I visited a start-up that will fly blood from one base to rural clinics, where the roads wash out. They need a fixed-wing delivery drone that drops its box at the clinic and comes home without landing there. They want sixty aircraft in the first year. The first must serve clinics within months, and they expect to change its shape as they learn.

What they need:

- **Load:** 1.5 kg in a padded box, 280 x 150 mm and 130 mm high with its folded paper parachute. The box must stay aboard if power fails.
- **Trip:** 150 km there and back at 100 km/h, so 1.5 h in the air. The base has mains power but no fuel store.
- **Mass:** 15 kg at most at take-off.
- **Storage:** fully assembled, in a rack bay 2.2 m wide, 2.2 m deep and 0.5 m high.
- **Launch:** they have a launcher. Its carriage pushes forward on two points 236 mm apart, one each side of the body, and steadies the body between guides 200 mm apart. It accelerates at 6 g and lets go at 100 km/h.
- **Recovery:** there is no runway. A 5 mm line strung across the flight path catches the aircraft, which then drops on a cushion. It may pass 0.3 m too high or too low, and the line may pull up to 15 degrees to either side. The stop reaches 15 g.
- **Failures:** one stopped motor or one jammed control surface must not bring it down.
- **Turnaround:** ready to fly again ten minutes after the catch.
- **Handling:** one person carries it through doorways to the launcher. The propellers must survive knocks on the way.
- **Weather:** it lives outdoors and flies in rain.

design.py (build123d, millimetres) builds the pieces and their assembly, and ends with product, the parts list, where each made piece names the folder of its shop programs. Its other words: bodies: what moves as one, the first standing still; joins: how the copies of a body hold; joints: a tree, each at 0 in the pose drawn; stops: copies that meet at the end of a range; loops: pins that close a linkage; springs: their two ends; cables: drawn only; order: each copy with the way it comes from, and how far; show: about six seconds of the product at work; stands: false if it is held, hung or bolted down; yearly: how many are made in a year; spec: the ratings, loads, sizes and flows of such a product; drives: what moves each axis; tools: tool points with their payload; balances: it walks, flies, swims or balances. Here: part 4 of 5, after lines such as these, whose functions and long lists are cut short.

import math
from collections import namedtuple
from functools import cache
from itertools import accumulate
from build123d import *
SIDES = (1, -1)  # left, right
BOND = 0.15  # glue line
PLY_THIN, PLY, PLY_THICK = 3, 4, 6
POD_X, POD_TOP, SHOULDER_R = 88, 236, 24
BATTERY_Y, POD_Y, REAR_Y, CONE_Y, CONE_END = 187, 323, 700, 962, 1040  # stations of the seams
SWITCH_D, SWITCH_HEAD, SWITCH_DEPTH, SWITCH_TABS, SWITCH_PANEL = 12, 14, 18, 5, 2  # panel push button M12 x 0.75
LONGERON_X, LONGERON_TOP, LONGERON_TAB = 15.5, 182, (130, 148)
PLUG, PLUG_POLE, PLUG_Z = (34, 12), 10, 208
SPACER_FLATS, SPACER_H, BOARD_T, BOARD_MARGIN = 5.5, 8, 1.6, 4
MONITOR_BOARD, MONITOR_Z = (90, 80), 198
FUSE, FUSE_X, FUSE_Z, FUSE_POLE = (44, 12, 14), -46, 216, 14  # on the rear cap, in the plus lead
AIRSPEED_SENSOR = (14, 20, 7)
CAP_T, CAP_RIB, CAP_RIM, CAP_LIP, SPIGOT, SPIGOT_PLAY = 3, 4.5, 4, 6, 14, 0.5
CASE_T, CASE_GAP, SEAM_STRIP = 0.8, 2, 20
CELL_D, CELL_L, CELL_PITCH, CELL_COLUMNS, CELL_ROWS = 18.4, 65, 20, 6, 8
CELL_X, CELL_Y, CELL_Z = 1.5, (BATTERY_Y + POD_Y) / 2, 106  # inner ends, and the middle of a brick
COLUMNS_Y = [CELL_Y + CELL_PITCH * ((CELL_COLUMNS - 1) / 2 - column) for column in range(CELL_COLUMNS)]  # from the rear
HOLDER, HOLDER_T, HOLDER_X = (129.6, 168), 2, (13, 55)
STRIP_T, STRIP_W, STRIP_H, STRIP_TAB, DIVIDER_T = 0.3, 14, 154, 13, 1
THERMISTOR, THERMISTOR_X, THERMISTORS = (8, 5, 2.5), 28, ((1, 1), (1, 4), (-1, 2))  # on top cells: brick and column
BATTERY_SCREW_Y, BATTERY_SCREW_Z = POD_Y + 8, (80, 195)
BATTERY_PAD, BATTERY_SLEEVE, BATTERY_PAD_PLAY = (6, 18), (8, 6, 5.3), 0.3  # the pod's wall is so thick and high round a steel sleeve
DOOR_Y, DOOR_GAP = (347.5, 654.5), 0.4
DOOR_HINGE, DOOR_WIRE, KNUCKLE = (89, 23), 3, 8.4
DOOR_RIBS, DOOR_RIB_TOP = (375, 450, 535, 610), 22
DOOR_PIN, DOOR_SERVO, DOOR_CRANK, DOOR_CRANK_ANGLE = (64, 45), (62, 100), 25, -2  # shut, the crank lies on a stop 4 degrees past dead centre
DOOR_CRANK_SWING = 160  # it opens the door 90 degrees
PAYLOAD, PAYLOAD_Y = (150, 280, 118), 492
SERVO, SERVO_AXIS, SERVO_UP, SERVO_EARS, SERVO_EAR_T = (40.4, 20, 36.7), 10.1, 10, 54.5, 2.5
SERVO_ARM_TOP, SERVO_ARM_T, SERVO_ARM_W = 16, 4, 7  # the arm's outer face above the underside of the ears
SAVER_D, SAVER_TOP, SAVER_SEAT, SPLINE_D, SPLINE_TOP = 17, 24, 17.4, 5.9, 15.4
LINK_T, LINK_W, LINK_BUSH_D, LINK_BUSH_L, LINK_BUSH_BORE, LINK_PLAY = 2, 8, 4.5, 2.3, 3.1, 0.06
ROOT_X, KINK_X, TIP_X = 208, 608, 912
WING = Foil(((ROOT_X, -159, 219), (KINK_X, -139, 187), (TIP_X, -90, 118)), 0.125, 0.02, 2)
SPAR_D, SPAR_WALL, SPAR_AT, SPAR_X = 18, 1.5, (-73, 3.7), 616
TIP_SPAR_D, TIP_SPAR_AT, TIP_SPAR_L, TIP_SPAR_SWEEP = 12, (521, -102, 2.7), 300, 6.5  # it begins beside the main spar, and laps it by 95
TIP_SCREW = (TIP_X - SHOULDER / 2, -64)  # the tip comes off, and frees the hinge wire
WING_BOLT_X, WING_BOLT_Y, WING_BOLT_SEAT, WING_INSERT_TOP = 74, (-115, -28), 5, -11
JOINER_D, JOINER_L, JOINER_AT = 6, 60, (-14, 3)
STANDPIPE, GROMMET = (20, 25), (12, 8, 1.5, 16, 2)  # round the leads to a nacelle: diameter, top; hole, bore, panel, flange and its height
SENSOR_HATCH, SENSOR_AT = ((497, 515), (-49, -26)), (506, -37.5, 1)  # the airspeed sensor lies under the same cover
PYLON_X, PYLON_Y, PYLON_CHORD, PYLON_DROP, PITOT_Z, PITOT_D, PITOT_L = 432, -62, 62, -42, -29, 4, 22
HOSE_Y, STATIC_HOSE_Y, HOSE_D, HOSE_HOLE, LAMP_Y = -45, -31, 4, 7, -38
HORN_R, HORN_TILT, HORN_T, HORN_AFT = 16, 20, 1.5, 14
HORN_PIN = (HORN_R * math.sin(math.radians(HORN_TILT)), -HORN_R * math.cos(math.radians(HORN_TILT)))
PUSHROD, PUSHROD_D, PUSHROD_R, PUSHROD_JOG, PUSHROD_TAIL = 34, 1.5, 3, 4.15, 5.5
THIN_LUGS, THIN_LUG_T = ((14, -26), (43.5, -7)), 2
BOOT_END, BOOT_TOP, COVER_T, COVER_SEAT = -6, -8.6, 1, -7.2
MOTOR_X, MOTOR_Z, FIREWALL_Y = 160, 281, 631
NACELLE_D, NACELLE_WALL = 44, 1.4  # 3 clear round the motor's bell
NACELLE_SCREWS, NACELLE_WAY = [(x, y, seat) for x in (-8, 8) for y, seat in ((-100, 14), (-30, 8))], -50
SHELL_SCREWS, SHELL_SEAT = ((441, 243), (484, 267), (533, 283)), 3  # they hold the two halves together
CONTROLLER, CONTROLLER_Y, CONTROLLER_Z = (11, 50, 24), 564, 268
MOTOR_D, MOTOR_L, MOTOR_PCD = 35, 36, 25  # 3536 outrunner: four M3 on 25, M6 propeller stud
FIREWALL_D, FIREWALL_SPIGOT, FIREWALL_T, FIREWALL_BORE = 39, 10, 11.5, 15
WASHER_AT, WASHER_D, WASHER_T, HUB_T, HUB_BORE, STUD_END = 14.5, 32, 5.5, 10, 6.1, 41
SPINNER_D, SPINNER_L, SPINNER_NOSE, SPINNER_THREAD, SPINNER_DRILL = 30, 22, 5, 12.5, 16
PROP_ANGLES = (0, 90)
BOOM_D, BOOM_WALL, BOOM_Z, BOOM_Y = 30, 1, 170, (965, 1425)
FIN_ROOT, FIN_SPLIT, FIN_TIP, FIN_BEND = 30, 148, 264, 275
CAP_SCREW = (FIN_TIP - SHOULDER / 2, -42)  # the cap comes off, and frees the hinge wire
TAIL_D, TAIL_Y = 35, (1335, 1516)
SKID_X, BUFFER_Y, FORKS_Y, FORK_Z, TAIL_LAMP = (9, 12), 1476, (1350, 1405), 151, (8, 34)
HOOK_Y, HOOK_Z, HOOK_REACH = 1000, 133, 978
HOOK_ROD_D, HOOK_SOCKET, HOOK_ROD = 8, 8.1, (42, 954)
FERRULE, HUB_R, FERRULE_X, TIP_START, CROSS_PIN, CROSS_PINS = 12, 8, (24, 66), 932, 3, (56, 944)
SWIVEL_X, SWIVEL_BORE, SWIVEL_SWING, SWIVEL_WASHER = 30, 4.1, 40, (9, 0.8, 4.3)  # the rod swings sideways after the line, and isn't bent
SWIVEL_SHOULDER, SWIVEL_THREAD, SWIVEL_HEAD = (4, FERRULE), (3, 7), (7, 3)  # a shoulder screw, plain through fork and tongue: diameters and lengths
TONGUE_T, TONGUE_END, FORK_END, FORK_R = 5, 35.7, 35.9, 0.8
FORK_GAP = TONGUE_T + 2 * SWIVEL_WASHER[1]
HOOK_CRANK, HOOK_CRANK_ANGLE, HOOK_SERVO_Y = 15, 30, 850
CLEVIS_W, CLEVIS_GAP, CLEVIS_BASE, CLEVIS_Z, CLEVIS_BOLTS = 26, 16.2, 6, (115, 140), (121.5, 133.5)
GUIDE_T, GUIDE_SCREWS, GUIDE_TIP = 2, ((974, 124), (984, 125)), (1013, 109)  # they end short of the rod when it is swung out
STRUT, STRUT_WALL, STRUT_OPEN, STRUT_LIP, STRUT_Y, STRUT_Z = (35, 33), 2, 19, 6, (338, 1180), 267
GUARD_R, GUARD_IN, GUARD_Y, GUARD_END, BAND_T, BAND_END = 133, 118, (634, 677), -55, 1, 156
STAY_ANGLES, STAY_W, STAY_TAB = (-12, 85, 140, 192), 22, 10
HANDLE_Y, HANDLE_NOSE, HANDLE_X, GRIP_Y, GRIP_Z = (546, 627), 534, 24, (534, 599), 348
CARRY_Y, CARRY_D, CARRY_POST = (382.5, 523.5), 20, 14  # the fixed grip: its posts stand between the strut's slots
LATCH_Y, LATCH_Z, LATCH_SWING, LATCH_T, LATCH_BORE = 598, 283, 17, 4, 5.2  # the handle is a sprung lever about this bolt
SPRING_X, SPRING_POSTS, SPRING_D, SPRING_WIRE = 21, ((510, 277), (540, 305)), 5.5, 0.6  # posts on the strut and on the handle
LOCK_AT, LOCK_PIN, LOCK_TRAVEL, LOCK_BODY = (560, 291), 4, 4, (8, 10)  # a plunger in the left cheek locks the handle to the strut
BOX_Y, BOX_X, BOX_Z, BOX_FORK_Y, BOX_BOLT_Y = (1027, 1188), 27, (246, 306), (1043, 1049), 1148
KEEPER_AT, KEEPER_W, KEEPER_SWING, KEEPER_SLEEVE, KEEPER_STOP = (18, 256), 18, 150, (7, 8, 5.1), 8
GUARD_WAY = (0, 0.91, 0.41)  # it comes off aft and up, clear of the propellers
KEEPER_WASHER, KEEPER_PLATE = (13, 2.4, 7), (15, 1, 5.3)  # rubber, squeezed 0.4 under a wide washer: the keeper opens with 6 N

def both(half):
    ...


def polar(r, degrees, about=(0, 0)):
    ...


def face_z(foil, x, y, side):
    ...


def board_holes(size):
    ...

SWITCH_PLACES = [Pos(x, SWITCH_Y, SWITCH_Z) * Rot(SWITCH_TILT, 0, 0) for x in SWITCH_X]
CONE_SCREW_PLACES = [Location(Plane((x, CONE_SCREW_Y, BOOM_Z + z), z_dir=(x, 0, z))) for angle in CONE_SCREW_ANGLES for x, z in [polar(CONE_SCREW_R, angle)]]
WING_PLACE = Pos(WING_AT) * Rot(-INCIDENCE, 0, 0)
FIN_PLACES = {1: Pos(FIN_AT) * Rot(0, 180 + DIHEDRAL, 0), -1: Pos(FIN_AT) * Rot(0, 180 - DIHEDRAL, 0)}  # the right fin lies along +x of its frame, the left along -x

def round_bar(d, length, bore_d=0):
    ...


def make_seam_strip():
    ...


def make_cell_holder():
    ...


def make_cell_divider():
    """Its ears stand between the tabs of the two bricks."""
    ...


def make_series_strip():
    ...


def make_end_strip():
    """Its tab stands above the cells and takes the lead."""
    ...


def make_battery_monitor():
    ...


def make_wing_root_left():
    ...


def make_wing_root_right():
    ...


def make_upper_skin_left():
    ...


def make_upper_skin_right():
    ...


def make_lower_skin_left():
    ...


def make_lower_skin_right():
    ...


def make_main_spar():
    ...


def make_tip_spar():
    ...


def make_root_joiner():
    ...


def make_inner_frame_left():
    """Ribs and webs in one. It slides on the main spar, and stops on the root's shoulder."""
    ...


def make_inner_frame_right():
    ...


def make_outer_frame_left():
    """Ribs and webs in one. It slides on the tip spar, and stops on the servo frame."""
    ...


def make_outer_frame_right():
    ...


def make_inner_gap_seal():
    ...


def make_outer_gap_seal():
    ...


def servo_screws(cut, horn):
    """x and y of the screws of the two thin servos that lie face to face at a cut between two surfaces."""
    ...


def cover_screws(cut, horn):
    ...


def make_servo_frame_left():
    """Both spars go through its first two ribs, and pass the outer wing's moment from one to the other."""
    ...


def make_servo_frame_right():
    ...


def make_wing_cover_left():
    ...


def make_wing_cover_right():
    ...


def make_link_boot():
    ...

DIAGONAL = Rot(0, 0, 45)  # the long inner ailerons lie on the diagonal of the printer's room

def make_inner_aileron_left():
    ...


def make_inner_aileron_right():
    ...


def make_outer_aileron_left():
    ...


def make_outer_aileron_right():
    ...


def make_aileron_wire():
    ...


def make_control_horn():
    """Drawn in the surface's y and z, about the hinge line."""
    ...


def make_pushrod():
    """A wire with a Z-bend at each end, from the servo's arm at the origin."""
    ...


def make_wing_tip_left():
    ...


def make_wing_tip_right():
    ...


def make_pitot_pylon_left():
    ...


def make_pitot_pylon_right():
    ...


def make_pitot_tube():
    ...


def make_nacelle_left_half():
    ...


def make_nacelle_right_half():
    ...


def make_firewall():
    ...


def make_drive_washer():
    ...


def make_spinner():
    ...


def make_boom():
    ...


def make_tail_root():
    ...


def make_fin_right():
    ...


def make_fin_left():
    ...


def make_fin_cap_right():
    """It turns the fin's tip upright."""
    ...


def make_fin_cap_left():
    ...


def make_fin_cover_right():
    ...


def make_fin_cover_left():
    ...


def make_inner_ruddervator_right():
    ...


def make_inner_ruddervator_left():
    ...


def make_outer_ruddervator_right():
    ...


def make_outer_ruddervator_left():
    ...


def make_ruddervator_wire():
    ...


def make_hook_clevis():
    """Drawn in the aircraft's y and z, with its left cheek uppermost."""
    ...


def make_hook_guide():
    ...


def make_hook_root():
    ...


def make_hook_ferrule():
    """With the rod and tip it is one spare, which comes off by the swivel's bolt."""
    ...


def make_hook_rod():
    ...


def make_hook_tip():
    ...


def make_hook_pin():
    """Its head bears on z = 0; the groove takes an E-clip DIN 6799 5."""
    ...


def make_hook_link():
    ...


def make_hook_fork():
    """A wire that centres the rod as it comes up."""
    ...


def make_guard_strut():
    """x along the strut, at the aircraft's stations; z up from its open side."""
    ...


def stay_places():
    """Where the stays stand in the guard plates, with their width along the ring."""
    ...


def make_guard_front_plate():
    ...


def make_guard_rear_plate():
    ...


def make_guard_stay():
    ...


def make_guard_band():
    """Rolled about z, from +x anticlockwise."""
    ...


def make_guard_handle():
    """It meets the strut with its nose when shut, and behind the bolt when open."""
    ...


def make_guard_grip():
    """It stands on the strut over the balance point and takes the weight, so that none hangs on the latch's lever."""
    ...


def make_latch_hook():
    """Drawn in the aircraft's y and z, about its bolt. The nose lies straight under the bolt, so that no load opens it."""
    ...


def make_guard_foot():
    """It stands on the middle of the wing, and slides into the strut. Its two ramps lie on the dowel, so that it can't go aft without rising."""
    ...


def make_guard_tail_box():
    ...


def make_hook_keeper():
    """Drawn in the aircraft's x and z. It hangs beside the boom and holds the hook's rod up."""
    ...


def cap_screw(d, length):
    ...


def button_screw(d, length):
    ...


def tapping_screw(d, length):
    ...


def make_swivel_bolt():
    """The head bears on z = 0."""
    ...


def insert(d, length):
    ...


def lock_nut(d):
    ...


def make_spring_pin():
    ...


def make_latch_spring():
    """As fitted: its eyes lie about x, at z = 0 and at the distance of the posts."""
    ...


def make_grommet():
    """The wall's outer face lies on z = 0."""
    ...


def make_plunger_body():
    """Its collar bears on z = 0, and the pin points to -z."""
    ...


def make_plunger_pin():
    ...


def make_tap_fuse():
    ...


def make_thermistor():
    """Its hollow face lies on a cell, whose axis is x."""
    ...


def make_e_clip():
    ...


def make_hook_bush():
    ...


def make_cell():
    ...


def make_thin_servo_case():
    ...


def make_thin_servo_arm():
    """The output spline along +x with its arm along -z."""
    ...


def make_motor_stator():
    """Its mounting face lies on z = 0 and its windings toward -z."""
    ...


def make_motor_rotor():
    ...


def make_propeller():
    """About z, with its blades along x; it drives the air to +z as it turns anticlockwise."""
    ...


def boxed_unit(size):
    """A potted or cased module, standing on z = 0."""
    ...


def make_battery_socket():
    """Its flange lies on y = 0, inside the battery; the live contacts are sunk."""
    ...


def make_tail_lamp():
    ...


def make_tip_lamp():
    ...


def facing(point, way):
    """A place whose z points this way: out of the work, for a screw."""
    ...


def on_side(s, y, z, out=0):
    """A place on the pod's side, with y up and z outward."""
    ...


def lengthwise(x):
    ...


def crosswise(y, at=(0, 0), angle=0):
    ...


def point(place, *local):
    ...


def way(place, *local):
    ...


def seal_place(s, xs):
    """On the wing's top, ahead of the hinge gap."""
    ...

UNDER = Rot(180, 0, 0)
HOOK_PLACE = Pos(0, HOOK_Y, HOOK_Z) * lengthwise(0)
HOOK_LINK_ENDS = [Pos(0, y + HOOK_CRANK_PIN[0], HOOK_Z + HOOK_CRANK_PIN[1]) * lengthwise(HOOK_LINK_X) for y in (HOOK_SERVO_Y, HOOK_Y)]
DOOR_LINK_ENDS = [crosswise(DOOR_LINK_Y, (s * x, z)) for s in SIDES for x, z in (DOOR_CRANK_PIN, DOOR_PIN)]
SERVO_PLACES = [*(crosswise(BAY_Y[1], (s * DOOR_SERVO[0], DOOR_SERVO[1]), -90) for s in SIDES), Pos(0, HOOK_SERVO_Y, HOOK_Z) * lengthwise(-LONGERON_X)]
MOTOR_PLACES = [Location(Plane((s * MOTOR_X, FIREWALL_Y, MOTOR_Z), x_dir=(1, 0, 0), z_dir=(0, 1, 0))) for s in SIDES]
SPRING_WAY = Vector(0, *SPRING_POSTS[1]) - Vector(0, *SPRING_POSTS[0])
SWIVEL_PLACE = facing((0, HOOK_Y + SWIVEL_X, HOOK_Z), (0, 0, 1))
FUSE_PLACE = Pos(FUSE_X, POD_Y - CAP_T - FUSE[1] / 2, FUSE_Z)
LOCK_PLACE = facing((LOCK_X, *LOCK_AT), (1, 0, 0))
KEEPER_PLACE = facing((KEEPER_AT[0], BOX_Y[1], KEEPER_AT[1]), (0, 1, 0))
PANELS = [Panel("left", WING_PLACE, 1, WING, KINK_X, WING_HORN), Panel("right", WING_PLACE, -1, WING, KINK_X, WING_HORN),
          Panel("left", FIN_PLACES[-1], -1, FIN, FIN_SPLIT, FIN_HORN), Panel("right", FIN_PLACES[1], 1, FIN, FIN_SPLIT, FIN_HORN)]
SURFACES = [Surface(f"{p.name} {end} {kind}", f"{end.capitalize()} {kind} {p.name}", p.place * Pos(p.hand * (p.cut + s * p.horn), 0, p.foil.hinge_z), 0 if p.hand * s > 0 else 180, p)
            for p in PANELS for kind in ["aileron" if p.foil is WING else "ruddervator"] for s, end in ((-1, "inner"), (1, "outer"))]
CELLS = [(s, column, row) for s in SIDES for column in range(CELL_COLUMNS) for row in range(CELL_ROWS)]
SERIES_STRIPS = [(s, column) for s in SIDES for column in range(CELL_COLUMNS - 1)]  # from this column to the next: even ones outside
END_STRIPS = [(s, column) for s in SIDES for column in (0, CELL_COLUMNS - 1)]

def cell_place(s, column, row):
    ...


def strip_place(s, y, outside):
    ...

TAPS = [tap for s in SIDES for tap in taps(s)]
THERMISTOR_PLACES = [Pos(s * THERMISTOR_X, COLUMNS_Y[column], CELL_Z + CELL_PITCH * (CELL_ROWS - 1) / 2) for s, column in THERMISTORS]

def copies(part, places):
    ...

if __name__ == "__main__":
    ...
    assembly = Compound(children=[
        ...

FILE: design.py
        *copies(make_seam_strip(), [Pos(0, CELL_Y, z) for z in (POD_TOP - 2 * CASE_T, CASE_T)]),  # Seam strip
        *copies(make_cell_holder(), [Pos(0, CELL_Y, CELL_Z) * lengthwise(s * x - HOLDER_T / 2) for s in SIDES for x in HOLDER_X]),  # Cell holder
        Pos(0, CELL_Y, CELL_Z) * lengthwise(-DIVIDER_T / 2) * make_cell_divider(),  # Cell divider-1
        *copies(make_cell(), [cell_place(*cell) for cell in CELLS]),  # Battery cell
        *copies(make_series_strip(), [strip_place(s, COLUMNS_Y[column] - CELL_PITCH / 2, column % 2 == 0) for s, column in SERIES_STRIPS]),  # Series strip
        *copies(make_end_strip(), [Pos(0, 0, STRIP_TAB / 2) * strip_place(s, COLUMNS_Y[column], False) for s, column in END_STRIPS]),  # End strip
        *copies(make_tap_fuse(), [Pos(at) for _, at in TAPS]),  # Tap fuse
        *copies(make_thermistor(), THERMISTOR_PLACES),  # Cell thermistor
        Pos(0, CELL_Y, MONITOR_Z) * make_battery_monitor(),  # Battery monitor-1
        *copies(tapping_screw(2.9, 9.5), [Pos(x, CELL_Y + y, MONITOR_Z + BOARD_T) for x, y in board_holes(MONITOR_BOARD)]),  # Monitor screw
        FUSE_PLACE * boxed_unit(FUSE),  # Battery fuse-1
        Pos(0, POD_Y - CAP_T, PLUG_Z) * make_battery_socket(),  # Battery socket-1
        *copies(insert(5, 8), [on_side(s, BATTERY_SCREW_Y, z, -BATTERY_PAD[0] - BATTERY_PAD_PLAY) for s in SIDES for z in BATTERY_SCREW_Z]),  # Battery insert
        *copies(round_bar(*BATTERY_SLEEVE), [on_side(s, BATTERY_SCREW_Y, z, -BATTERY_PAD[0]) for s in SIDES for z in BATTERY_SCREW_Z]),  # Battery sleeve
        *copies(button_screw(5, 16), [on_side(s, BATTERY_SCREW_Y, z) for s in SIDES for z in BATTERY_SCREW_Z]),  # Battery screw

        WING_PLACE * make_wing_root_left(),  # Wing root left-1
        WING_PLACE * make_wing_root_right(),  # Wing root right-1
        *copies(make_grommet(), [WING_PLACE * Pos(s * MOTOR_X, NACELLE_WAY, STANDPIPE[1]) for s in SIDES]),  # Lead grommet
        *copies(insert(5, 8), [WING_PLACE * Pos(s * WING_BOLT_X, y, WING_INSERT_TOP) for s in SIDES for y in WING_BOLT_Y]),  # Wing insert
        *copies(round_bar(10, 1, 5.3), [WING_PLACE * Pos(s * WING_BOLT_X, y, WING_BOLT_SEAT) for s in SIDES for y in WING_BOLT_Y]),  # Wing washer
        *copies(cap_screw(5, 25), [WING_PLACE * Pos(s * WING_BOLT_X, y, WING_BOLT_SEAT + 1) for s in SIDES for y in WING_BOLT_Y]),  # Wing bolt
        WING_PLACE * Pos(0, *SPAR_AT) * lengthwise(-SPAR_X) * make_main_spar(),  # Main spar-1
        WING_PLACE * Pos(0, *JOINER_AT) * lengthwise(-JOINER_L / 2) * make_root_joiner(),  # Root joiner-1
        *copies(make_tip_spar(), [WING_PLACE * facing((s * TIP_SPAR_AT[0], *TIP_SPAR_AT[1:]), (*polar(1, 90 - s * (90 - TIP_SPAR_SWEEP)), 0)) for s in SIDES]),  # Tip spar
        WING_PLACE * make_inner_frame_left(),  # Inner frame left-1
        WING_PLACE * make_inner_frame_right(),  # Inner frame right-1
        WING_PLACE * make_outer_frame_left(),  # Outer frame left-1
        WING_PLACE * make_outer_frame_right(),  # Outer frame right-1
        WING_PLACE * make_servo_frame_left(),  # Servo frame left-1
        WING_PLACE * make_servo_frame_right(),  # Servo frame right-1
        WING_PLACE * make_upper_skin_left(),  # Upper skin left-1
        WING_PLACE * make_upper_skin_right(),  # Upper skin right-1
        WING_PLACE * make_lower_skin_left(),  # Lower skin left-1
        WING_PLACE * make_lower_skin_right(),  # Lower skin right-1
        WING_PLACE * make_wing_tip_left(),  # Wing tip left-1
        WING_PLACE * make_wing_tip_right(),  # Wing tip right-1
        *copies(tapping_screw(2.2, 6.5), [p.place * Pos(p.hand * x, y, round(face_z(p.foil, x, y, -1), 2)) * UNDER
                                          for p in PANELS for x, y in [TIP_SCREW if p.foil is WING else CAP_SCREW]]),  # Tip screw
        *copies(make_tip_lamp(), [WING_PLACE * facing((s * (TIP_X - 5), LAMP_Y, WING.hinge_z), (s, 0, 0)) for s in SIDES]),  # Tip lamp
        WING_PLACE * DIAGONAL.inverse() * make_inner_aileron_left(),  # Inner aileron left-1
        WING_PLACE * DIAGONAL.inverse() * make_inner_aileron_right(),  # Inner aileron right-1
        WING_PLACE * make_outer_aileron_left(),  # Outer aileron left-1
        WING_PLACE * make_outer_aileron_right(),  # Outer aileron right-1
        *copies(make_aileron_wire(), [WING_PLACE * facing((s * (ROOT_X - 8), 0, WING.hinge_z), (s, 0, 0)) for s in SIDES]),  # Aileron wire
        *copies(make_inner_gap_seal(), [seal_place(s, (ROOT_X, KINK_X)) for s in SIDES]),  # Inner gap seal
        *copies(make_outer_gap_seal(), [seal_place(s, (KINK_X, TIP_X)) for s in SIDES]),  # Outer gap seal
        WING_PLACE * make_wing_cover_left(),  # Wing cover left-1
        WING_PLACE * make_wing_cover_right(),  # Wing cover right-1
        WING_PLACE * make_pitot_pylon_left(),  # Pitot pylon left-1
        WING_PLACE * make_pitot_pylon_right(),  # Pitot pylon right-1
        *copies(make_pitot_tube(), [WING_PLACE * facing((s * PYLON_X, HOSE_Y - 4, PITOT_Z), (0, -1, 0)) for s in SIDES]),  # Pitot tube
        *copies(boxed_unit(AIRSPEED_SENSOR), [WING_PLACE * Pos(s * SENSOR_AT[0], *SENSOR_AT[1:]) for s in SIDES]),  # Airspeed sensor

        *copies(make_thin_servo_case(), [u.place * Pos(0, -PUSHROD, 0) * Rot(0, u.turn, 0) for u in SURFACES]),  # Thin servo case
        *copies(make_thin_servo_arm(), [u.place * Pos(0, -PUSHROD, 0) * Rot(HORN_TILT, 0, u.turn) for u in SURFACES]),  # Thin servo arm
        *copies(make_pushrod(), [u.place * Pos(0, HORN_PIN[0] - PUSHROD, HORN_PIN[1]) for u in SURFACES]),  # Pushrod
        *copies(make_control_horn(), [u.place * lengthwise(-HORN_T / 2) for u in SURFACES]),  # Control horn
        *copies(make_link_boot(), [u.place for u in SURFACES]),  # Link boot
        *copies(tapping_screw(2.2, 6.5), [p.place * Pos(p.hand * x, y, p.foil.hinge_z - THIN_LUG_T / 2) * UNDER for p in PANELS for x, y in servo_screws(p.cut, p.horn)]),  # Thin servo screw
        *copies(tapping_screw(2.2, 6.5), [p.place * Pos(p.hand * x, y, p.foil.hinge_z + COVER_SEAT) * UNDER for p in PANELS for x, y in cover_screws(p.cut, p.horn)]),  # Cover screw

        *copies(make_nacelle_left_half(), [Pos(s * MOTOR_X, 0, 0) for s in SIDES]),  # Nacelle left half
        *copies(make_nacelle_right_half(), [Pos(s * MOTOR_X, 0, 0) for s in SIDES]),  # Nacelle right half
        *copies(tapping_screw(2.2, 9.5), [facing((s * MOTOR_X + SHELL_SEAT, *at), (1, 0, 0)) for s in SIDES for at in SHELL_SCREWS]),  # Shell screw
        *copies(tapping_screw(2.9, 13), [WING_PLACE * Pos(s * MOTOR_X + x, y, seat) * UNDER for s in SIDES for x, y, seat in NACELLE_SCREWS]),  # Nacelle screw
        *copies(boxed_unit(CONTROLLER), [Pos(s * MOTOR_X, CONTROLLER_Y, CONTROLLER_Z) for s in SIDES]),  # Motor controller
        *copies(make_firewall(), MOTOR_PLACES),  # Firewall
        *copies(button_screw(3, 8), [place * Rot(0, 0, angle) * facing((NACELLE_D / 2 - 0.2, 0, FIREWALL_SPIGOT / 2), (1, 0, 0)) for place in MOTOR_PLACES for angle in range(45, 360, 90)]),  # Firewall screw
        *copies(make_motor_stator(), MOTOR_PLACES),  # Motor stator
        *copies(make_motor_rotor(), MOTOR_PLACES),  # Motor rotor
        *copies(button_screw(3, 16), [place * Pos(*polar(MOTOR_PCD / 2, angle), FIREWALL_T) for place in MOTOR_PLACES for angle in range(0, 360, 90)]),  # Motor screw
        *copies(make_drive_washer(), [place * Pos(0, 0, WASHER_AT) for place in MOTOR_PLACES]),  # Drive washer
        *copies(make_propeller(), [place * Pos(0, 0, WASHER_AT + WASHER_T) * Rot(0, 0, angle) for place, angle in zip(MOTOR_PLACES, PROP_ANGLES)]),  # Propeller
        *copies(make_spinner(), [place * Pos(0, 0, WASHER_AT + WASHER_T + HUB_T) for place in MOTOR_PLACES]),  # Spinner

        Location(Plane((0, BOOM_Y[0], BOOM_Z), x_dir=(-1, 0, 0), z_dir=(0, 1, 0))) * make_boom(),  # Boom-1
        *copies(tapping_screw(2.9, 19), CONE_SCREW_PLACES),  # Cone screw
        make_tail_root(),  # Tail root-1
        FIN_PLACES[-1] * make_fin_left(),  # Fin left-1
        FIN_PLACES[1] * make_fin_right(),  # Fin right-1
        FIN_PLACES[-1] * make_fin_cap_left(),  # Fin cap left-1
        FIN_PLACES[1] * make_fin_cap_right(),  # Fin cap right-1
        FIN_PLACES[-1] * make_fin_cover_left(),  # Fin cover left-1
        FIN_PLACES[1] * make_fin_cover_right(),  # Fin cover right-1
        FIN_PLACES[-1] * make_inner_ruddervator_left(),  # Inner ruddervator left-1
        FIN_PLACES[1] * make_inner_ruddervator_right(),  # Inner ruddervator right-1
        FIN_PLACES[-1] * make_outer_ruddervator_left(),  # Outer ruddervator left-1
        FIN_PLACES[1] * make_outer_ruddervator_right(),  # Outer ruddervator right-1
        *copies(make_ruddervator_wire(), [p.place * facing((p.hand * (FIN_ROOT - 8), 0, 0), (p.hand, 0, 0)) for p in PANELS[2:]]),  # Ruddervator wire
        facing((0, TAIL_Y[1], BOOM_Z - 4), (0, 1, 0)) * make_tail_lamp(),  # Tail lamp-1

        lengthwise(0) * make_hook_clevis(),  # Hook clevis-1
        *copies(cap_screw(4, 12), [facing((0, CONE_Y + CLEVIS_BASE, z), (0, 1, 0)) for z in CLEVIS_BOLTS]),  # Clevis bolt
        *copies(make_hook_guide(), [lengthwise(CLEVIS_W / 2), lengthwise(-CLEVIS_W / 2 - GUIDE_T)]),  # Hook guide
        *copies(button_screw(3, 6), [facing((s * (CLEVIS_W / 2 + GUIDE_T), *at), (s, 0, 0)) for s in SIDES for at in GUIDE_SCREWS]),  # Guide screw
        HOOK_PLACE * make_hook_root(),  # Hook root-1
        *copies(make_hook_bush(), [facing((s * FERRULE / 2, HOOK_Y, HOOK_Z), (s, 0, 0)) for s in SIDES]),  # Hook bush
        HOOK_PLACE * Pos(0, 0, -CLEVIS_W / 2) * make_hook_pin(),  # Hook pin-1
        HOOK_PLACE * Pos(0, 0, CLEVIS_W / 2 + 0.225) * Rot(0, 0, 180) * make_e_clip(),  # Hook clip-1
        HOOK_LINK_ENDS[0] * Pos(0, 0, BOND) * make_hook_link(),  # Hook link-1
        HOOK_PLACE * make_hook_ferrule(),  # Hook ferrule-1
        *copies(round_bar(*SWIVEL_WASHER), [SWIVEL_PLACE * Pos(0, 0, z) for z in (TONGUE_T / 2, -FORK_GAP / 2)]),  # Swivel washer
        SWIVEL_PLACE * Pos(0, 0, -FERRULE / 2) * UNDER * make_swivel_bolt(),  # Swivel bolt-1
        SWIVEL_PLACE * Pos(0, 0, FERRULE / 2) * round_bar(*SWIVEL_WASHER),  # Swivel nut washer-1
        SWIVEL_PLACE * Pos(0, 0, FERRULE / 2 + SWIVEL_WASHER[1]) * lock_nut(SWIVEL_THREAD[0]),  # Swivel nut-1
        HOOK_PLACE * make_hook_rod(),  # Hook rod-1
        HOOK_PLACE * make_hook_tip(),  # Hook tip-1
        *copies(make_spring_pin(), [HOOK_PLACE * Pos(x, 0, FERRULE / 2) * Rot(0, 0, 90) for x in CROSS_PINS]),  # Cross pin
        *copies(make_hook_fork(), [crosswise(y, (0, FORK_Z)) for y in FORKS_Y]),  # Hook fork
        Pos(0, BUFFER_Y, HOOK_Z + HOOK_ROD_D / 2 + 3.1) * UNDER * round_bar(10, 3),  # Hook buffer-1

        Pos(0, 0, STRUT_Z) * Rot(0, 0, 90) * make_guard_strut(),  # Guard strut-1
        crosswise(GUARD_Y[0] + PLY_THICK) * make_guard_front_plate(),  # Guard front plate-1
        crosswise(GUARD_Y[1]) * make_guard_rear_plate(),  # Guard rear plate-1
        *copies(make_guard_stay(), [crosswise(sum(GUARD_Y) / 2) * place * Rot(90, 0, 0) * Pos(0, 0, -PLY_THICK / 2) for place in stay_places()]),  # Guard stay
        *copies(make_guard_band(), [crosswise(sum(GUARD_Y) / 2, (s * MOTOR_X, MOTOR_Z), start) for s, start in zip(SIDES, (GUARD_END, 180 - BAND_END))]),  # Guard band
        make_guard_handle(),  # Guard handle-1
        make_guard_grip(),  # Guard grip-1
        *copies(insert(5, 8), [facing((0, y, STRUT_Z + STRUT[1]), (0, 0, -1)) for y in CARRY_Y]),  # Grip insert
        *copies(button_screw(5, 10), [facing((0, y, STRUT_Z + STRUT[1] - STRUT_WALL), (0, 0, -1)) for y in CARRY_Y]),  # Grip screw
        LOCK_PLACE * make_plunger_body(),  # Latch plunger body-1
        LOCK_PLACE * make_plunger_pin(),  # Latch plunger pin-1
        Pos(0, LATCH_Y, LATCH_Z) * lengthwise(-LATCH_T / 2) * make_latch_hook(),  # Latch hook-1
        facing((-HANDLE_X, LATCH_Y, LATCH_Z), (-1, 0, 0)) * cap_screw(5, 55),  # Latch bolt-1
        *copies(tapping_screw(2.9, 13), [facing((s * (SPRING_X + 1.5), *at), (s, 0, 0)) for at in SPRING_POSTS for s in SIDES]),  # Spring post
        *copies(make_latch_spring(), [Location(Plane((s * SPRING_X, *SPRING_POSTS[0]), (1, 0, 0), SPRING_WAY)) for s in SIDES]),  # Latch spring
        make_guard_foot(),  # Guard foot-1
        make_guard_tail_box(),  # Guard tail box-1
        facing((2 - BOX_X, BOX_BOLT_Y, KEEPER_AT[1]), (-1, 0, 0)) * cap_screw(5, 60),  # Guard bolt-1
        *copies(lock_nut(5), [facing(at, (1, 0, 0)) for at in ((BOX_X, BOX_BOLT_Y, KEEPER_AT[1]), (HANDLE_X, LATCH_Y, LATCH_Z))]),  # Guard nut

        crosswise(BOX_Y[1] + PLY_THICK) * make_hook_keeper(),  # Hook keeper-1
        KEEPER_PLACE * insert(5, 8),  # Keeper insert-1
        KEEPER_PLACE * round_bar(*KEEPER_SLEEVE),  # Keeper sleeve-1
        KEEPER_PLACE * Pos(0, 0, KEEPER_SLEEVE[1]) * UNDER * round_bar(*KEEPER_WASHER),  # Keeper washer-1
        KEEPER_PLACE * Pos(0, 0, KEEPER_SLEEVE[1]) * round_bar(*KEEPER_PLATE),  # Keeper plate-1
        KEEPER_PLACE * Pos(0, 0, KEEPER_SLEEVE[1] + KEEPER_PLATE[1]) * button_screw(5, 16),  # Keeper screw-1
    ])


# ======================================================================== product

def made(material, finish, *names):
    return {name: {"folder": name.lower().replace(" ", "_"), "material": material, "finish": finish} for name in names}


def handed(*names):
    return [f"{name} {side}" for name in names for side in ("left", "right")]


def standard(size, *names):
    return {name: {"bought": size} for name in names}


def unit(bought, material, finish, grams, **more):
    return {"bought": bought, "material": material, "finish": finish, "grams": grams, **more}


def thread(d, pitch, start, end, male=False):
    return {"male": male, "d": d, "pitch": pitch, "from": list(start), "to": list(end)}


def numbered(name, *numbers):
    return [f"{name}-{n}" for n in numbers]


def run(name, last, first=1):
    return numbered(name, *range(first, last + 1))


def joined(how, copy, *others):
    return [[copy, other, how] for other in others]


def put(names, direction=None, travel=60, **more):
    return {"put": [names] if isinstance(names, str) else names, **({"from": list(direction), "travel": travel} if direction else {}), **more}


def group(name, *steps):
    return {"group": name, "steps": list(steps)}


def hinge(name, on, at, axis, **more):
    return {"name": name, "type": "hinge", "on": on, "moves": name, "at": list(at), "axis": list(axis), **more}


WHITE, RED, YELLOW, BLACK, OLIVE = "#efe9dc paint", "#e0303f paint", "#e3a416 paint", "black plastic", "#4b5138 paint"
MOTOR = "brushless outrunner motor 3536, 330 KV, 44 V 20 A 880 W, sensorless"
THIN = "thin wing servo 10 mm, digital, metal gears 310:1, potentiometer, 7.4 V 2 A, 0.9 N m"
STANDARD = "hobby servo standard 65 g, digital, 270 deg, 3.2 N m, potentiometer, 7.4 V 4 A"
STRONG = "standard servo 80 g, brushless, digital, steel gears, 5.4 N m, potentiometer, 7.4 V 5 A"
PLUNGER = "index plunger, pin 4, travel 4, 4 to 10 N, plain body 8 for bonding"
ALUMINIUM, HARD_ALUMINIUM, SHEET_ALUMINIUM, STAINLESS = "aluminium 6061-T6", "aluminium 7075-T6", "aluminium 5052-H32", "stainless steel 304"

pieces = {
    **made("PA12", WHITE, "Pod rear", "Belly hatch", "Antenna cover", "Side catch plate", "Side catch", "Nacelle left half", "Nacelle right half", "Tail root",
           *handed("Pod side", "Door", "Wing cover", "Pitot pylon", "Fin", "Fin cap", "Fin cover", "Inner ruddervator", "Outer ruddervator")),
    **made("PA12", RED, *handed("Wing root", "Inner aileron", "Outer aileron")),
    **made("PA12", "#cfd0cb plastic", *handed("Wing tip", "Servo frame", "Inner frame", "Outer frame")),
    **made("foam", "#efe9dc plastic", "Nose cap"),  # self-skinning polyurethane, moulded in its colour
    **made("foam", "black rubber", "Front gasket", "Rear gasket"),  # closed-cell EPDM
    **made("PET", "#b9708c plastic", "Inner gap seal", "Outer gap seal"),
    **made("PA12", OLIVE, "Battery front cap", "Battery rear cap"),
    **made("PA12", BLACK, "Link boot", "Guard foot"),
    **made("PA12", "dark grey plastic", "Guard handle"),
    **made("PA12", YELLOW, "Guard tail box", "Guard grip"),
    **made("PC", RED, *handed("Upper skin", "Lower skin")),
    **made("PC", "#9aa0a6 plastic", "Cell holder", "Cell divider", "Bay liner"),
    **made("ABS", "#ead9cb plastic", "Guard band"),
    **made("plywood", "varnished birch", "Front frame", "Bay frame", "Deck", "Longeron", "Front box stop", "Rear box stop"),
    **made("plywood", YELLOW, "Guard front plate", "Guard rear plate", "Guard stay", "Hook keeper"),
    **made(SHEET_ALUMINIUM, "#b4b5ae anodised", "Battery case"),
    **made(SHEET_ALUMINIUM, OLIVE, "Seam strip"),
    **made(SHEET_ALUMINIUM, "black anodised", "Control horn"),
    **made("structural steel S355", "black paint", "Launch lug"),
    **made(ALUMINIUM, "aluminium", "Door link", "Latch hook", "Hook guide", "Hook root", "Drive washer", "Root joiner", "Tip spar"),
    **made(ALUMINIUM, "black anodised", "Firewall", "Hook ferrule"),
    **made(ALUMINIUM, WHITE, "Boom", "Spinner"),
    **made(HARD_ALUMINIUM, "aluminium", "Main spar", "Tail frame", "Hook clevis", "Hook tip"),
    **made(HARD_ALUMINIUM, "black anodised", "Hook rod"),
    **made("aluminium 6063-T6", "aluminium", "Guard strut"),
    **made(STAINLESS, "stainless steel", "Door wire", "Aileron wire", "Ruddervator wire", "Pushrod", "Hook fork", "Pitot tube", "Hook link"),  # the wires are hard-drawn
    **made("alloy steel 42CrMo4", "zinc steel", "Hook pin"),  # from quenched and tempered bar
    **made("brass C360", "brass", "Link bush"),
    **made("copper", "copper", "Series strip", "End strip"),
    **made("FR4", "green", "Power board", "Flight computer", "Battery monitor"),
    # Screws that go into tapped metal are set with thread lock.
    **standard("TAPPING 2.2x6.5", "Antenna cover screw", "Thin servo screw", "Cover screw", "Tip screw", "Case screw"),
    **standard("TAPPING 2.2x9.5", "Shell screw"),
    **standard("TAPPING 2.9x9.5", "Hatch screw", "Monitor screw", "Wire screw"),
    **standard("TAPPING 2.9x13", "Catch plate screw", "Nacelle screw", "Spring post"),
    **standard("TAPPING 2.9x19", "Cone screw", "Catch screw"),
    **standard("ISO7380 M3x5", "Board screw"),
    **standard("ISO7380 M3x6", "Link screw", "Guide screw", "Saver screw", "Deck screw"),
    **standard("ISO7380 M3x8", "Lug screw", "Firewall screw"),
    **standard("ISO7380 M3x12", "Servo screw", "Plug screw"),
    **standard("ISO7380 M3x16", "Motor screw"),
    **standard("ISO10511 M3", "Servo nut", "Plug nut"),
    **standard("ISO7380 M5x10", "Grip screw"),
    **standard("ISO7380 M5x16", "Battery screw", "Keeper screw"),  # they seat on their sleeves
    **standard("ISO10511 M3", "Swivel nut"),  # it is drawn up until the rod takes 0.6 N m to swing
    **standard("ISO7089 M4", "Swivel nut washer"),  # it passes over the shoulder, so that the nut squeezes the fork
    **standard("ISO4762 M4x12", "Clevis bolt"),
    **standard("ISO4762 M5x25", "Wing bolt"),
    **standard("ISO7089 M5", "Wing washer"),
    **standard("ISO4762 M5x55", "Latch bolt"),  # its nut is run up until the handle swings without play
    **standard("ISO4762 M5x60", "Guard bolt"),
    **standard("ISO2338 6x40", "Latch dowel"),
    **standard("ISO7040 M5", "Guard nut"),
    **standard("INSERT M3x4", "Door insert"),
    **standard("INSERT M3x6", "Lug insert"),
    **standard("INSERT M5x8", "Wing insert", "Battery insert", "Keeper insert", "Grip insert"),
    **standard("DIN6799 5", "Hook clip"),
    "Hook buffer": unit("self-adhesive rubber foot 10 x 3", "rubber", "black rubber", 0.3),
    "Battery cell": unit("lithium-ion cell 18650, 3.6 V 2.6 Ah", "steel", "#58b368 plastic", 46),
    "Hook bush": unit("flanged sintered bush 6 x 10 x 6, flange 14 x 2", "sintered bronze", "bronze", 3),
    "Cross pin": unit("slotted spring pin ISO 8752 3 x 12, heavy duty, 6.32 kN", "spring steel", "oiled spring steel", 0.393),
    "Latch spring": unit("extension spring, wire 0.6, 5.5 across, 34 long free, 0.26 N/mm", "stainless steel", "stainless steel", 1.5, flexible=True),
    "Lead grommet": unit("rubber grommet for a 12 mm hole, 12 x 8, 1.5 mm panel", "rubber", "black rubber", 0.91, flexible=True),
    "Wide washer": unit("large or penny washer ISO7093 M3, 9 x 0.8, zinc steel", "mild steel", "zinc steel", 0.35),
    "Keeper plate": unit("large or penny washer ISO7093 M5, 15 x 1, zinc steel", "mild steel", "zinc steel", 1.21),
    "Swivel bolt": unit("shoulder screw 4 x 12, M3, 12.9", "alloy steel", "blackened steel", 2.4,
                        threads=[thread(SWIVEL_THREAD[0], 0.5, (0, 0, -SWIVEL_SHOULDER[1]), (0, 0, -SWIVEL_SHOULDER[1] - SWIVEL_THREAD[1]), True)]),
    "Swivel washer": unit("plastic washer M4, 4.3 x 9 x 0.8, nylon", "pa66", "white nylon", 0.045),
    "Battery sleeve": unit("steel spacer sleeve 5.3 x 8 x 6", "stainless steel", "stainless steel", 1.3),
    "Latch plunger body": unit(PLUNGER, "zinc steel", "zinc steel", 4),
    "Latch plunger pin": unit(PLUNGER, "steel pin, blackened, with a pa6 knob", "black", 5),
    "Board spacer": unit("hexagon standoff M3 x 8, female-female, 5.5 across flats, brass", "brass", "brass", 1.41, threads=[thread(3, 0.5, (0, 0, z), (0, 0, SPACER_H / 2)) for z in (0, SPACER_H)]),
    "Motor stator": unit(MOTOR, "copper on silicon steel", "copper", 85, threads=[thread(3, 0.5, (*at, 0), (*at, -5.5)) for angle in range(0, 360, 90) for at in [polar(MOTOR_PCD / 2, angle)]]),
    "Motor rotor": unit(MOTOR, "aluminium and steel", "grey anodised", 65, threads=[thread(6, 1, (0, 0, STUD_END), (0, 0, WASHER_AT + WASHER_T), True)]),
    "Motor controller": unit("three-phase speed controller 12S 50 V 30 A, with brake, in a finned case", "aluminium", "blue anodised", 34),
    "Propeller": unit("pusher propeller 9 x 7.5 in, two blades", "PA6-GF30", BLACK, 18),
    "Keeper sleeve": unit("steel spacer sleeve 5.1 x 7 x 8", "stainless steel", "stainless steel", 1),
    "Keeper washer": unit("EPDM rubber friction washer 7 x 13 x 2.4", "rubber", "black rubber", 0.3),
    "Thin servo case": unit(THIN, "aluminium", "black anodised", 26),
    "Thin servo arm": unit(THIN, "aluminium", "black anodised", 1.2),
    "Servo case": unit(STANDARD, "PA6-GF30", BLACK, 62),
    "Door servo arm": unit(STANDARD, "aluminium", "red anodised", 3.2, threads=[thread(3, 0.5, (DOOR_CRANK, 0, SERVO_ARM_TOP), (DOOR_CRANK, 0, SERVO_ARM_TOP - SERVO_ARM_T))]),
    "Hook servo case": unit(STRONG, "aluminium", "black anodised", 79),
    "Hook servo output": unit(STRONG, "steel", "steel", 1, threads=[thread(3, 0.5, (0, 0, SPLINE_TOP), (0, 0, SPLINE_TOP - 5))]),
    "Servo saver": unit("servo saver, 25 teeth, metal arm, yields at 3.5 N m", "aluminium", "red anodised", 8, threads=[thread(3, 0.5, (HOOK_CRANK, 0, SERVO_ARM_TOP), (HOOK_CRANK, 0, SERVO_ARM_TOP - SERVO_ARM_T))]),
    "Satellite receiver": unit("GNSS RTK receiver with patch antenna and compass, 5 V 0.6 W", "PC", BLACK, 42),
    "Cellular modem": unit("cellular modem with built-in antenna, 5 V 3 W", "ABS", "dark grey plastic", 40),
    "Airspeed sensor": unit("differential pressure sensor 2 kPa, two hose ports, analogue, 5 V", "PBT", BLACK, 3),
    "Push switch": unit("panel push button 12 mm, latching, flush, sealed, 2 A", STAINLESS, "stainless steel", 5.8, threads=[thread(SWITCH_D, 0.75, (0, 0, 0), (0, 0, -12), True)]),
    "Arming switch": unit("panel push button 12 mm, latching, sealed, 2 A, with a red ring lamp 5 V", "aluminium", "red anodised", 4,
                          threads=[thread(SWITCH_D, 0.75, (0, 0, 0), (0, 0, -12), True)]),
    "Switch nut": unit("panel nut M12 x 0.75", "nickel brass", "nickel", 1.1, threads=[thread(SWITCH_D, 0.75, (0, 0, -SWITCH_PANEL), (0, 0, -SWITCH_PANEL - 3))]),
    "Battery plug": unit("keyed anti-spark battery plug, float mount, 2 power and 6 signal contacts, 60 V 60 A", "PA6", "yellow plastic", 14),
    "Battery socket": unit("keyed battery socket, 2 power and 6 signal contacts, 60 V 60 A", "PA6", "yellow plastic", 16),
    "Battery fuse": unit("bolt-down fuse 58 V 50 A in its holder", "PA6", BLACK, 18),
    "Tap fuse": unit("miniature fuse 125 V 1 A, sleeved", "ceramic", "white plastic", 0.1),
    "Cell thermistor": unit("NTC thermistor 10k, potted for a round cell", "epoxy", BLACK, 0.2),
    "Tip lamp": unit("LED position lamp 5 V 0.1 W", "PC", "clear", 0.8),
    "Tail lamp": unit("LED tail strobe 5 V 0.3 W", "PC", "light grey plastic", 4),
    "Payload box": unit("padded card box with two blood bags and a paper parachute", "card", "#c8202c paint", 1500, prop=True),
}
pieces["Firewall"]["threads"] = [thread(3, 0.5, (*polar(FIREWALL_D / 2, angle), FIREWALL_SPIGOT / 2), (*polar(FIREWALL_BORE / 2, angle), FIREWALL_SPIGOT / 2)) for angle in range(45, 360, 90)]
pieces["Spinner"]["threads"] = [thread(6, 1, (0, 0, 0), (0, 0, SPINNER_THREAD))]

LEFT, RIGHT, AFT, FORWARD, UP, DOWN = (1, 0, 0), (-1, 0, 0), (0, 1, 0), (0, -1, 0), (0, 0, 1), (0, 0, -1)
WING_UP, WING_DOWN = (way(WING_PLACE, *local) for local in (UP, DOWN))
HANDS = [(1, "left", 1), (2, "right", -1)]  # number of the copy, name, sign of x

bodies = {"airframe": [], "payload": ["Payload box-1"], "keeper": ["Hook keeper-1"], "lock": ["Latch plunger pin-1"],
          "guard": ["Guard strut-1", "Guard front plate-1", "Guard rear plate-1", *run("Guard stay", 2 * len(STAY_ANGLES)), *run("Guard band", 2), "Guard foot-1", "Guard grip-1", *run("Grip insert", 2), *run("Grip screw", 2), *run("Spring post", 2),
                    *run("Latch spring", 2), "Guard tail box-1", "Guard bolt-1", "Guard nut-1", "Keeper insert-1", "Keeper sleeve-1", "Keeper washer-1", "Keeper plate-1", "Keeper screw-1"],
          "latch": ["Guard handle-1", "Latch hook-1", "Latch bolt-1", "Guard nut-2", *run("Spring post", 4, 3), "Latch plunger body-1"],
          "hook": ["Hook root-1", *run("Hook bush", 2), "Link bush-6", "Link screw-6"],
          "hook swivel": ["Hook ferrule-1", "Hook rod-1", "Hook tip-1", *run("Cross pin", 2), *run("Swivel washer", 2), "Swivel bolt-1", "Swivel nut washer-1", "Swivel nut-1"],
          "hook crank": ["Hook servo output-1", "Servo saver-1", "Saver screw-1", "Link bush-5", "Link screw-5"], "hook link": ["Hook link-1"]}
joints = [
    hinge("keeper", "guard", (KEEPER_AT[0], BOX_Y[1] + PLY_THICK / 2, KEEPER_AT[1]), FORWARD, range=[0, KEEPER_SWING], holds_by=["Keeper washer-1", "Hook keeper-1"]),
    hinge("latch", "guard", (0, LATCH_Y, LATCH_Z), RIGHT, range=[0, LATCH_SWING], after={"lock": LOCK_TRAVEL}),  # two springs shut it with 0.35 N m, and the plunger snaps in
    {"name": "lock", "type": "slide", "on": "latch", "moves": "lock", "at": point(LOCK_PLACE), "axis": list(LEFT), "range": [0, LOCK_TRAVEL]},
    {"name": "guard", "type": "slide", "on": "airframe", "moves": "guard", "at": [0, LATCH_Y, STRUT_Z], "axis": list(GUARD_WAY), "range": [0, 1300], "comes_out": True,
     "holds_by": "hand", "after": {"keeper": KEEPER_SWING, "lock": LOCK_TRAVEL, "latch": LATCH_SWING}},  # latch and keeper hold it on; once they are open it is carried off
    hinge("hook", "airframe", (0, HOOK_Y, HOOK_Z), RIGHT, range=[0, 60], lifted=True, after={"keeper": KEEPER_SWING}),
    hinge("hook swivel", "hook", point(SWIVEL_PLACE), UP, range=list(both(SWIVEL_SWING)), holds_by=["Swivel washer-1", "Hook root-1"], lifted=True,
          after={"keeper": KEEPER_SWING, "hook": 15}),  # once the rod is clear of its forks
    hinge("hook crank", "airframe", (-LONGERON_X + SERVO_UP, HOOK_SERVO_Y, HOOK_Z), RIGHT),
    hinge("hook link", "hook crank", point(HOOK_LINK_ENDS[0], 0, 0, LINK_T / 2), RIGHT),
]
loops = [{"between": ["hook link", "hook"], "at": point(HOOK_LINK_ENDS[1], 0, 0, LINK_T / 2), "axis": list(RIGHT)}]
# At 28 m/s the air asks 1.6 N m of the lowered hook. The servo saver limits the peak.
drives = [{"joint": "hook", "by": ["Hook servo case-1", "Hook servo output-1"], "rated": 1.8, "peak": 3.5, "speed": 60}]
stops = [{"joint": f"{side} door crank", "at": 0, "between": [f"Door servo arm-{n}", f"Pod side {side}-1"]} for n, side, _ in HANDS]
springs = [{"copy": f"Latch spring-{n}", "from": ["guard", [s * SPRING_X, *SPRING_POSTS[0]]], "to": ["latch", [s * SPRING_X, *SPRING_POSTS[1]]]} for n, _, s in HANDS]

for n, side, s in HANDS:
    door, prop = f"{side} door", f"{side} propeller"
    bodies[prop] = [f"Motor rotor-{n}", f"Drive washer-{n}", f"Propeller-{n}", f"Spinner-{n}"]
    joints.append(hinge(prop, "airframe", point(MOTOR_PLACES[n - 1]), AFT))
    drives.append({"joint": prop, "by": [f"Motor stator-{n}", f"Motor rotor-{n}"], "rated": 0.4, "peak": 0.58, "speed": 66000})
    bodies[door] = [f"Door {side}-1", f"Door insert-{n}", f"Link bush-{2 * n}", f"Link screw-{2 * n}"]
    bodies[f"{door} crank"] = [f"Door servo arm-{n}", f"Link bush-{2 * n - 1}", f"Link screw-{2 * n - 1}"]
    bodies[f"{door} link"] = [f"Door link-{n}"]
    joints += [hinge(door, "airframe", (s * DOOR_HINGE[0], sum(DOOR_Y) / 2, DOOR_HINGE[1]), (0, -s, 0)),
               hinge(f"{door} crank", "airframe", point(SERVO_PLACES[n - 1], 0, 0, SERVO_UP), (0, -s, 0), range=[0, DOOR_CRANK_SWING], lifted=True),
               hinge(f"{door} link", f"{door} crank", point(DOOR_LINK_ENDS[2 * n - 2], 0, 0, LINK_T / 2), (0, -s, 0))]
    loops.append({"between": [f"{door} link", door], "at": point(DOOR_LINK_ENDS[2 * n - 1], 0, 0, LINK_T / 2), "axis": list(AFT)})
    drives.append({"joint": f"{door} crank", "by": [f"Servo case-{n}", f"Door servo arm-{n}"], "rated": 1.1, "peak": 3.2, "speed": 300})

for n, u in enumerate(SURFACES, 1):
    axis, travel = way(u.place, *LEFT), 20 if u.panel.foil is WING else 25
    bodies |= {u.joint: [f"{u.piece}-1", f"Control horn-{n}"], f"{u.joint} arm": [f"Thin servo arm-{n}"], f"{u.joint} rod": [f"Pushrod-{n}"]}
    joints += [hinge(u.joint, "airframe", point(u.place), axis, range=[-travel, travel]),
               hinge(f"{u.joint} arm", "airframe", point(u.place, 0, -PUSHROD, 0), axis),
               hinge(f"{u.joint} rod", f"{u.joint} arm", point(u.place, 0, HORN_PIN[0] - PUSHROD, HORN_PIN[1]), axis)]
    loops.append({"between": [f"{u.joint} rod", u.joint], "at": point(u.place, 0, *HORN_PIN), "axis": axis})
    drives.append({"joint": u.joint, "by": [f"Thin servo case-{n}", f"Thin servo arm-{n}"], "rated": 0.3, "peak": 0.9, "speed": 400})

joints.append({"name": "payload", "type": "slide", "on": "airframe", "moves": "payload", "at": [0, PAYLOAD_Y, DOOR_RIB_TOP], "axis": list(DOWN), "range": [0, 450],
               "loose": True, "after": {f"{side} door crank": DOOR_CRANK_SWING for _, side, _ in HANDS}})


def cells_of(s, *columns):
    return [f"Battery cell-{n}" for n, cell in enumerate(CELLS, 1) if cell[0] == s and cell[1] in (columns or range(CELL_COLUMNS))]


# Nylon is bonded to aluminium and to polycarbonate with an elastic adhesive, and everything else with epoxy. The modem, receiver, sensors and controllers
# lie on foam tape, gaskets and gap seals are self-adhesive, and the knurled inserts are melted in: "glue" and "press"
joins = [
    ["Pod side left-1", "Pod side right-1", "glue"],
    *joined("glue", "Deck-1", *run("Longeron", 2), "Cellular modem-1", "Bay liner-1"),
    *joined("glue", "Bay frame-1", *run("Longeron", 2), *run("Rear box stop", 2)),
    *joined("glue", "Latch dowel-1", *run("Longeron", 2)),
    *joined("glue", "Front frame-1", *run("Longeron", 2), "Front box stop-1"),
    *joined("glue", "Tail frame-1", *run("Longeron", 2), "Pod rear-1"),
    *joined("glue", "Pod rear-1", "Satellite receiver-1", "Pod side left-1", "Pod side right-1"),
    *joined("glue", "Boom-1", "Pod rear-1", "Tail root-1"),
    *joined("glue", "Tail root-1", "Fin left-1", "Fin right-1", "Tail lamp-1", "Hook buffer-1", *run("Hook fork", 2)),
    *joined("glue", "Battery front cap-1", "Nose cap-1", *run("Cell holder", 4)),
    *joined("glue", "Battery rear cap-1", *run("Cell holder", 4), "Cell divider-1", "Battery socket-1", "Battery fuse-1"),
    *joined("press", "Battery rear cap-1", *run("Battery insert", 4)),
    *joined("glue", "Battery case-1", *run("Seam strip", 2)),  # the other half laps over them
    *([f"Tap fuse-{n}", strip, "solder"] for n, (strip, _) in enumerate(TAPS, 1)),
    *([f"Cell thermistor-{n}", cells_of(*at)[-1], "glue"] for n, at in enumerate(THERMISTORS, 1)),
    *(join for n, (s, column) in enumerate(SERIES_STRIPS, 1) for join in joined("weld", f"Series strip-{n}", *cells_of(s, column, column + 1))),
    *(join for n, (s, column) in enumerate(END_STRIPS, 1) for join in joined("weld", f"End strip-{n}", *cells_of(s, column))),
    *joined("press", "Hook root-1", *run("Hook bush", 2)),
    *joined("press", "Hook ferrule-1", "Cross pin-1"),
    *joined("press", "Hook tip-1", "Cross pin-2"),
    *joined("glue", "Hook rod-1", "Hook ferrule-1", "Hook tip-1"),
    *(join for n, u in enumerate(SURFACES, 1) for join in (
        [f"Control horn-{n}", f"{u.piece}-1", "glue"], [f"Link boot-{n}", f"{'Wing' if u.panel.foil is WING else 'Fin'} cover {u.panel.name}-1", "glue"])),
    *joined("glue", "Guard strut-1", "Guard front plate-1", "Guard rear plate-1", "Guard tail box-1"),
    *(join for plate in ("Guard front plate-1", "Guard rear plate-1") for join in joined("glue", plate, *run("Guard stay", 2 * len(STAY_ANGLES)), *run("Guard band", 2))),
    ["Guard tail box-1", "Keeper insert-1", "press"],
    *joined("press", "Guard grip-1", *run("Grip insert", 2)),
    *joined("glue", "Guard handle-1", "Latch hook-1", "Latch plunger body-1"),
]
for n, side, s in HANDS:
    root, inner, frame, outer, tip, pylon = (f"{name} {side}-1" for name in ("Wing root", "Inner frame", "Servo frame", "Outer frame", "Wing tip", "Pitot pylon"))
    joins += [*joined("glue", f"Pod side {side}-1", "Front frame-1", "Bay frame-1", "Deck-1", "Front gasket-1", f"Rear gasket-{n}", *run("Battery sleeve", 2 * n, 2 * n - 1)),
              *joined("press", f"Pod side {side}-1", *run("Wing insert", 2 * n, 2 * n - 1), *run("Lug insert", 4 * n, 4 * n - 3)),
              *joined("glue", f"Cell holder-{2 * n}", *cells_of(s)),
              *joined("glue", "Main spar-1", root, inner, frame),
              [root, "Root joiner-1", "glue"], [f"Upper skin {side}-1", f"Lower skin {side}-1", "glue"],
              *joined("glue", f"Tip spar-{n}", frame, outer),
              *joined("glue", f"Upper skin {side}-1", f"Inner gap seal-{n}", f"Outer gap seal-{n}"),
              *(join for skin in ("Upper", "Lower") for join in joined("glue", f"{skin} skin {side}-1", root, inner, frame, outer)),
              *joined("glue", pylon, f"Lower skin {side}-1", f"Pitot tube-{n}"),
              [inner, f"Airspeed sensor-{n}", "glue"], [tip, f"Tip lamp-{n}", "glue"],
              [f"Nacelle right half-{n}", f"Motor controller-{n}", "glue"], [f"Door {side}-1", f"Door insert-{n}", "press"]]


def surface_steps(k):
    """The two surfaces of panel k with their horns, offered up from behind."""
    p, steps = PANELS[k], []
    for n in (2 * k + 1, 2 * k + 2):
        u = SURFACES[n - 1]
        steps += [group(u.joint, put(f"{u.piece}-1"), put(f"Control horn-{n}", way(p.place, *DOWN), 30)), put(f"@{u.joint}", way(p.place, *AFT), 70)]
    return steps


def servo_steps(k, cover):
    """Servos, pushrods and cover of panel k."""
    below, pair = way(PANELS[k].place, *DOWN), (2 * k + 1, 2 * k + 2)
    return [*(put([f"Thin servo case-{n}", f"Thin servo arm-{n}"], below, 40) for n in pair), put(run("Thin servo screw", 4 * k + 4, 4 * k + 1), below, 30),
            put(numbered("Pushrod", *pair), in_place="threaded"),  # each is hooked into its horn and arm before the servo is screwed down
            group(cover, put(f"{cover}-1"), put(numbered("Link boot", *pair), way(PANELS[k].place, *AFT), 20)), put(f"@{cover}", below, 40),
            put(run("Cover screw", 3 * k + 3, 3 * k + 1), below, 30)]


def fin_steps(n, side):
    k = n + 1
    out = way(PANELS[k].place, PANELS[k].hand, 0, 0)
    return [group(f"{side} fin", put(f"Fin {side}-1"), *surface_steps(k), put(f"Ruddervator wire-{n}", out, 260), put(f"Fin cap {side}-1", out, 30),
                  put(f"Tip screw-{k + 1}", way(PANELS[k].place, *DOWN), 20), *servo_steps(k, f"Fin cover {side}")),
            put(f"@{side} fin", out, 40)]


def wing_steps(n, side, s):
    out = (s, 0, 0)
    radial = [way(MOTOR_PLACES[n - 1], *polar(1, angle), 0) for angle in range(45, 360, 90)]
    swept = way(WING_PLACE, *polar(1, 90 - s * (90 - TIP_SPAR_SWEEP)), 0)
    return [put(f"Lead grommet-{n}", WING_UP, 20), put(f"Inner frame {side}-1", out, 410), put(f"Servo frame {side}-1", out, 120), put(f"Tip spar-{n}", swept, 190),
            put(f"Outer frame {side}-1", swept, 130), put(f"Upper skin {side}-1", WING_UP), put(f"Lower skin {side}-1", WING_DOWN), put(f"Airspeed sensor-{n}", WING_DOWN, 30),
            *surface_steps(n - 1), put(f"Aileron wire-{n}", out, 740), put([f"Inner gap seal-{n}", f"Outer gap seal-{n}"], WING_UP, 20),
            group(f"{side} tip", put(f"Wing tip {side}-1"), put(f"Tip lamp-{n}", (-s, 0, 0), 40)), put(f"@{side} tip", out, 30),
            put(f"Tip screw-{n}", WING_DOWN, 20), *servo_steps(n - 1, f"Wing cover {side}"),
            put(f"Pitot pylon {side}-1", WING_DOWN), put(f"Pitot tube-{n}", way(WING_PLACE, *FORWARD)),
            group(f"{side} nacelle", put(f"Nacelle right half-{n}"), put(f"Motor controller-{n}", LEFT),
                  group(f"{side} motor", put([f"Motor stator-{n}", f"Motor rotor-{n}"]), put(f"Firewall-{n}", AFT), put(run("Motor screw", 4 * n, 4 * n - 3), AFT)),
                  put(f"@{side} motor", LEFT), put(f"Nacelle left half-{n}", LEFT), put(run("Shell screw", 3 * n, 3 * n - 2), LEFT),  # the leads are plugged in before it closes
                  *(put(f"Firewall screw-{4 * n - 3 + k}", direction, 20) for k, direction in enumerate(radial))),
            put(f"@{side} nacelle", WING_UP), put(run("Nacelle screw", 4 * n, 4 * n - 3), WING_DOWN)]


def brick_steps(n, side, s):
    out, inward = (s, 0, 0), (-s, 0, 0)
    strips = [[f"Series strip-{k}" for k, strip in enumerate(SERIES_STRIPS, 1) if strip[0] == s and strip[1] % 2 == inside] for inside in (0, 1)]
    return [group(f"{side} brick", put(f"Cell holder-{2 * n}"), put(cells_of(s), inward, 80), put(f"Cell holder-{2 * n - 1}", inward, 30), put(strips[0], out, 20),
                  put(strips[1] + run("End strip", 2 * n, 2 * n - 1), inward, 20),
                  put(run("Tap fuse", 7 * n, 7 * n - 6) + [f"Cell thermistor-{k}" for k, at in enumerate(THERMISTORS, 1) if at[0] == s], UP, 20)),
            put(f"@{side} brick", FORWARD, 30)]


def link_steps(link, ends, direction, travel):
    return [put(link, direction, travel), put(numbered("Link bush", *ends), direction, travel), put(numbered("Link screw", *ends), direction, travel)]


def each_side(name, count=1, travel=30, inward=False):
    return [put(run(name, n * count, (n - 1) * count + 1), (-s if inward else s, 0, 0), travel) for n, _, s in HANDS]


order = [
    group("chassis",
          put("Bay frame-1"), *(put([f"Servo case-{n}", f"Door servo arm-{n}"], FORWARD) for n in (1, 2)), put(run("Servo screw", 8), FORWARD), put(run("Servo nut", 8), AFT),
          put(run("Rear box stop", 2), FORWARD), put("Deck-1", FORWARD),
          group("hook drive", put("Longeron-2"), put(["Hook servo case-1", "Hook servo output-1"], LEFT), put(run("Servo screw", 12, 9), LEFT), put(run("Servo nut", 12, 9), RIGHT),
                put("Servo saver-1", LEFT), put("Saver screw-1", LEFT), *link_steps("Hook link-1", [5], LEFT, 30)),
          put("@hook drive", UP, 110), put("Longeron-1", UP, 110), put("Latch dowel-1", LEFT), put("Tail frame-1", AFT),
          put([*run("Board spacer", 8), "Cellular modem-1"], UP), put(run("Deck screw", 8), DOWN), put(["Power board-1", "Flight computer-1"], UP), put(run("Board screw", 8), UP),
          put("Bay liner-1", DOWN, 130)),
    put("@chassis"),
    group("left side", put("Pod side left-1"), put(["Arming switch-1", "Push switch-1"], way(SWITCH_PLACES[0], *UP)), put(run("Switch nut", 2), way(SWITCH_PLACES[0], *DOWN), 30)),
    put("@left side", LEFT, 110), put("Pod side right-1", RIGHT, 110), put("Front gasket-1", AFT, 20), put(run("Rear gasket", 2), FORWARD, 20), *each_side("Battery sleeve", 2),
    put(run("Wing insert", 4), WING_UP), *each_side("Lug insert", 4), *each_side("Launch lug"), *each_side("Lug screw", 4),
    *(step for n, side, s in HANDS for step in (group(f"{side} door", put(f"Door {side}-1"), put(f"Door insert-{n}", FORWARD, 320)), put(f"@{side} door", DOWN, 80))),
    *link_steps(run("Door link", 2), range(1, 5), FORWARD, 340), put("Payload box-1", FORWARD, 330),  # in use the box goes in through the open doors
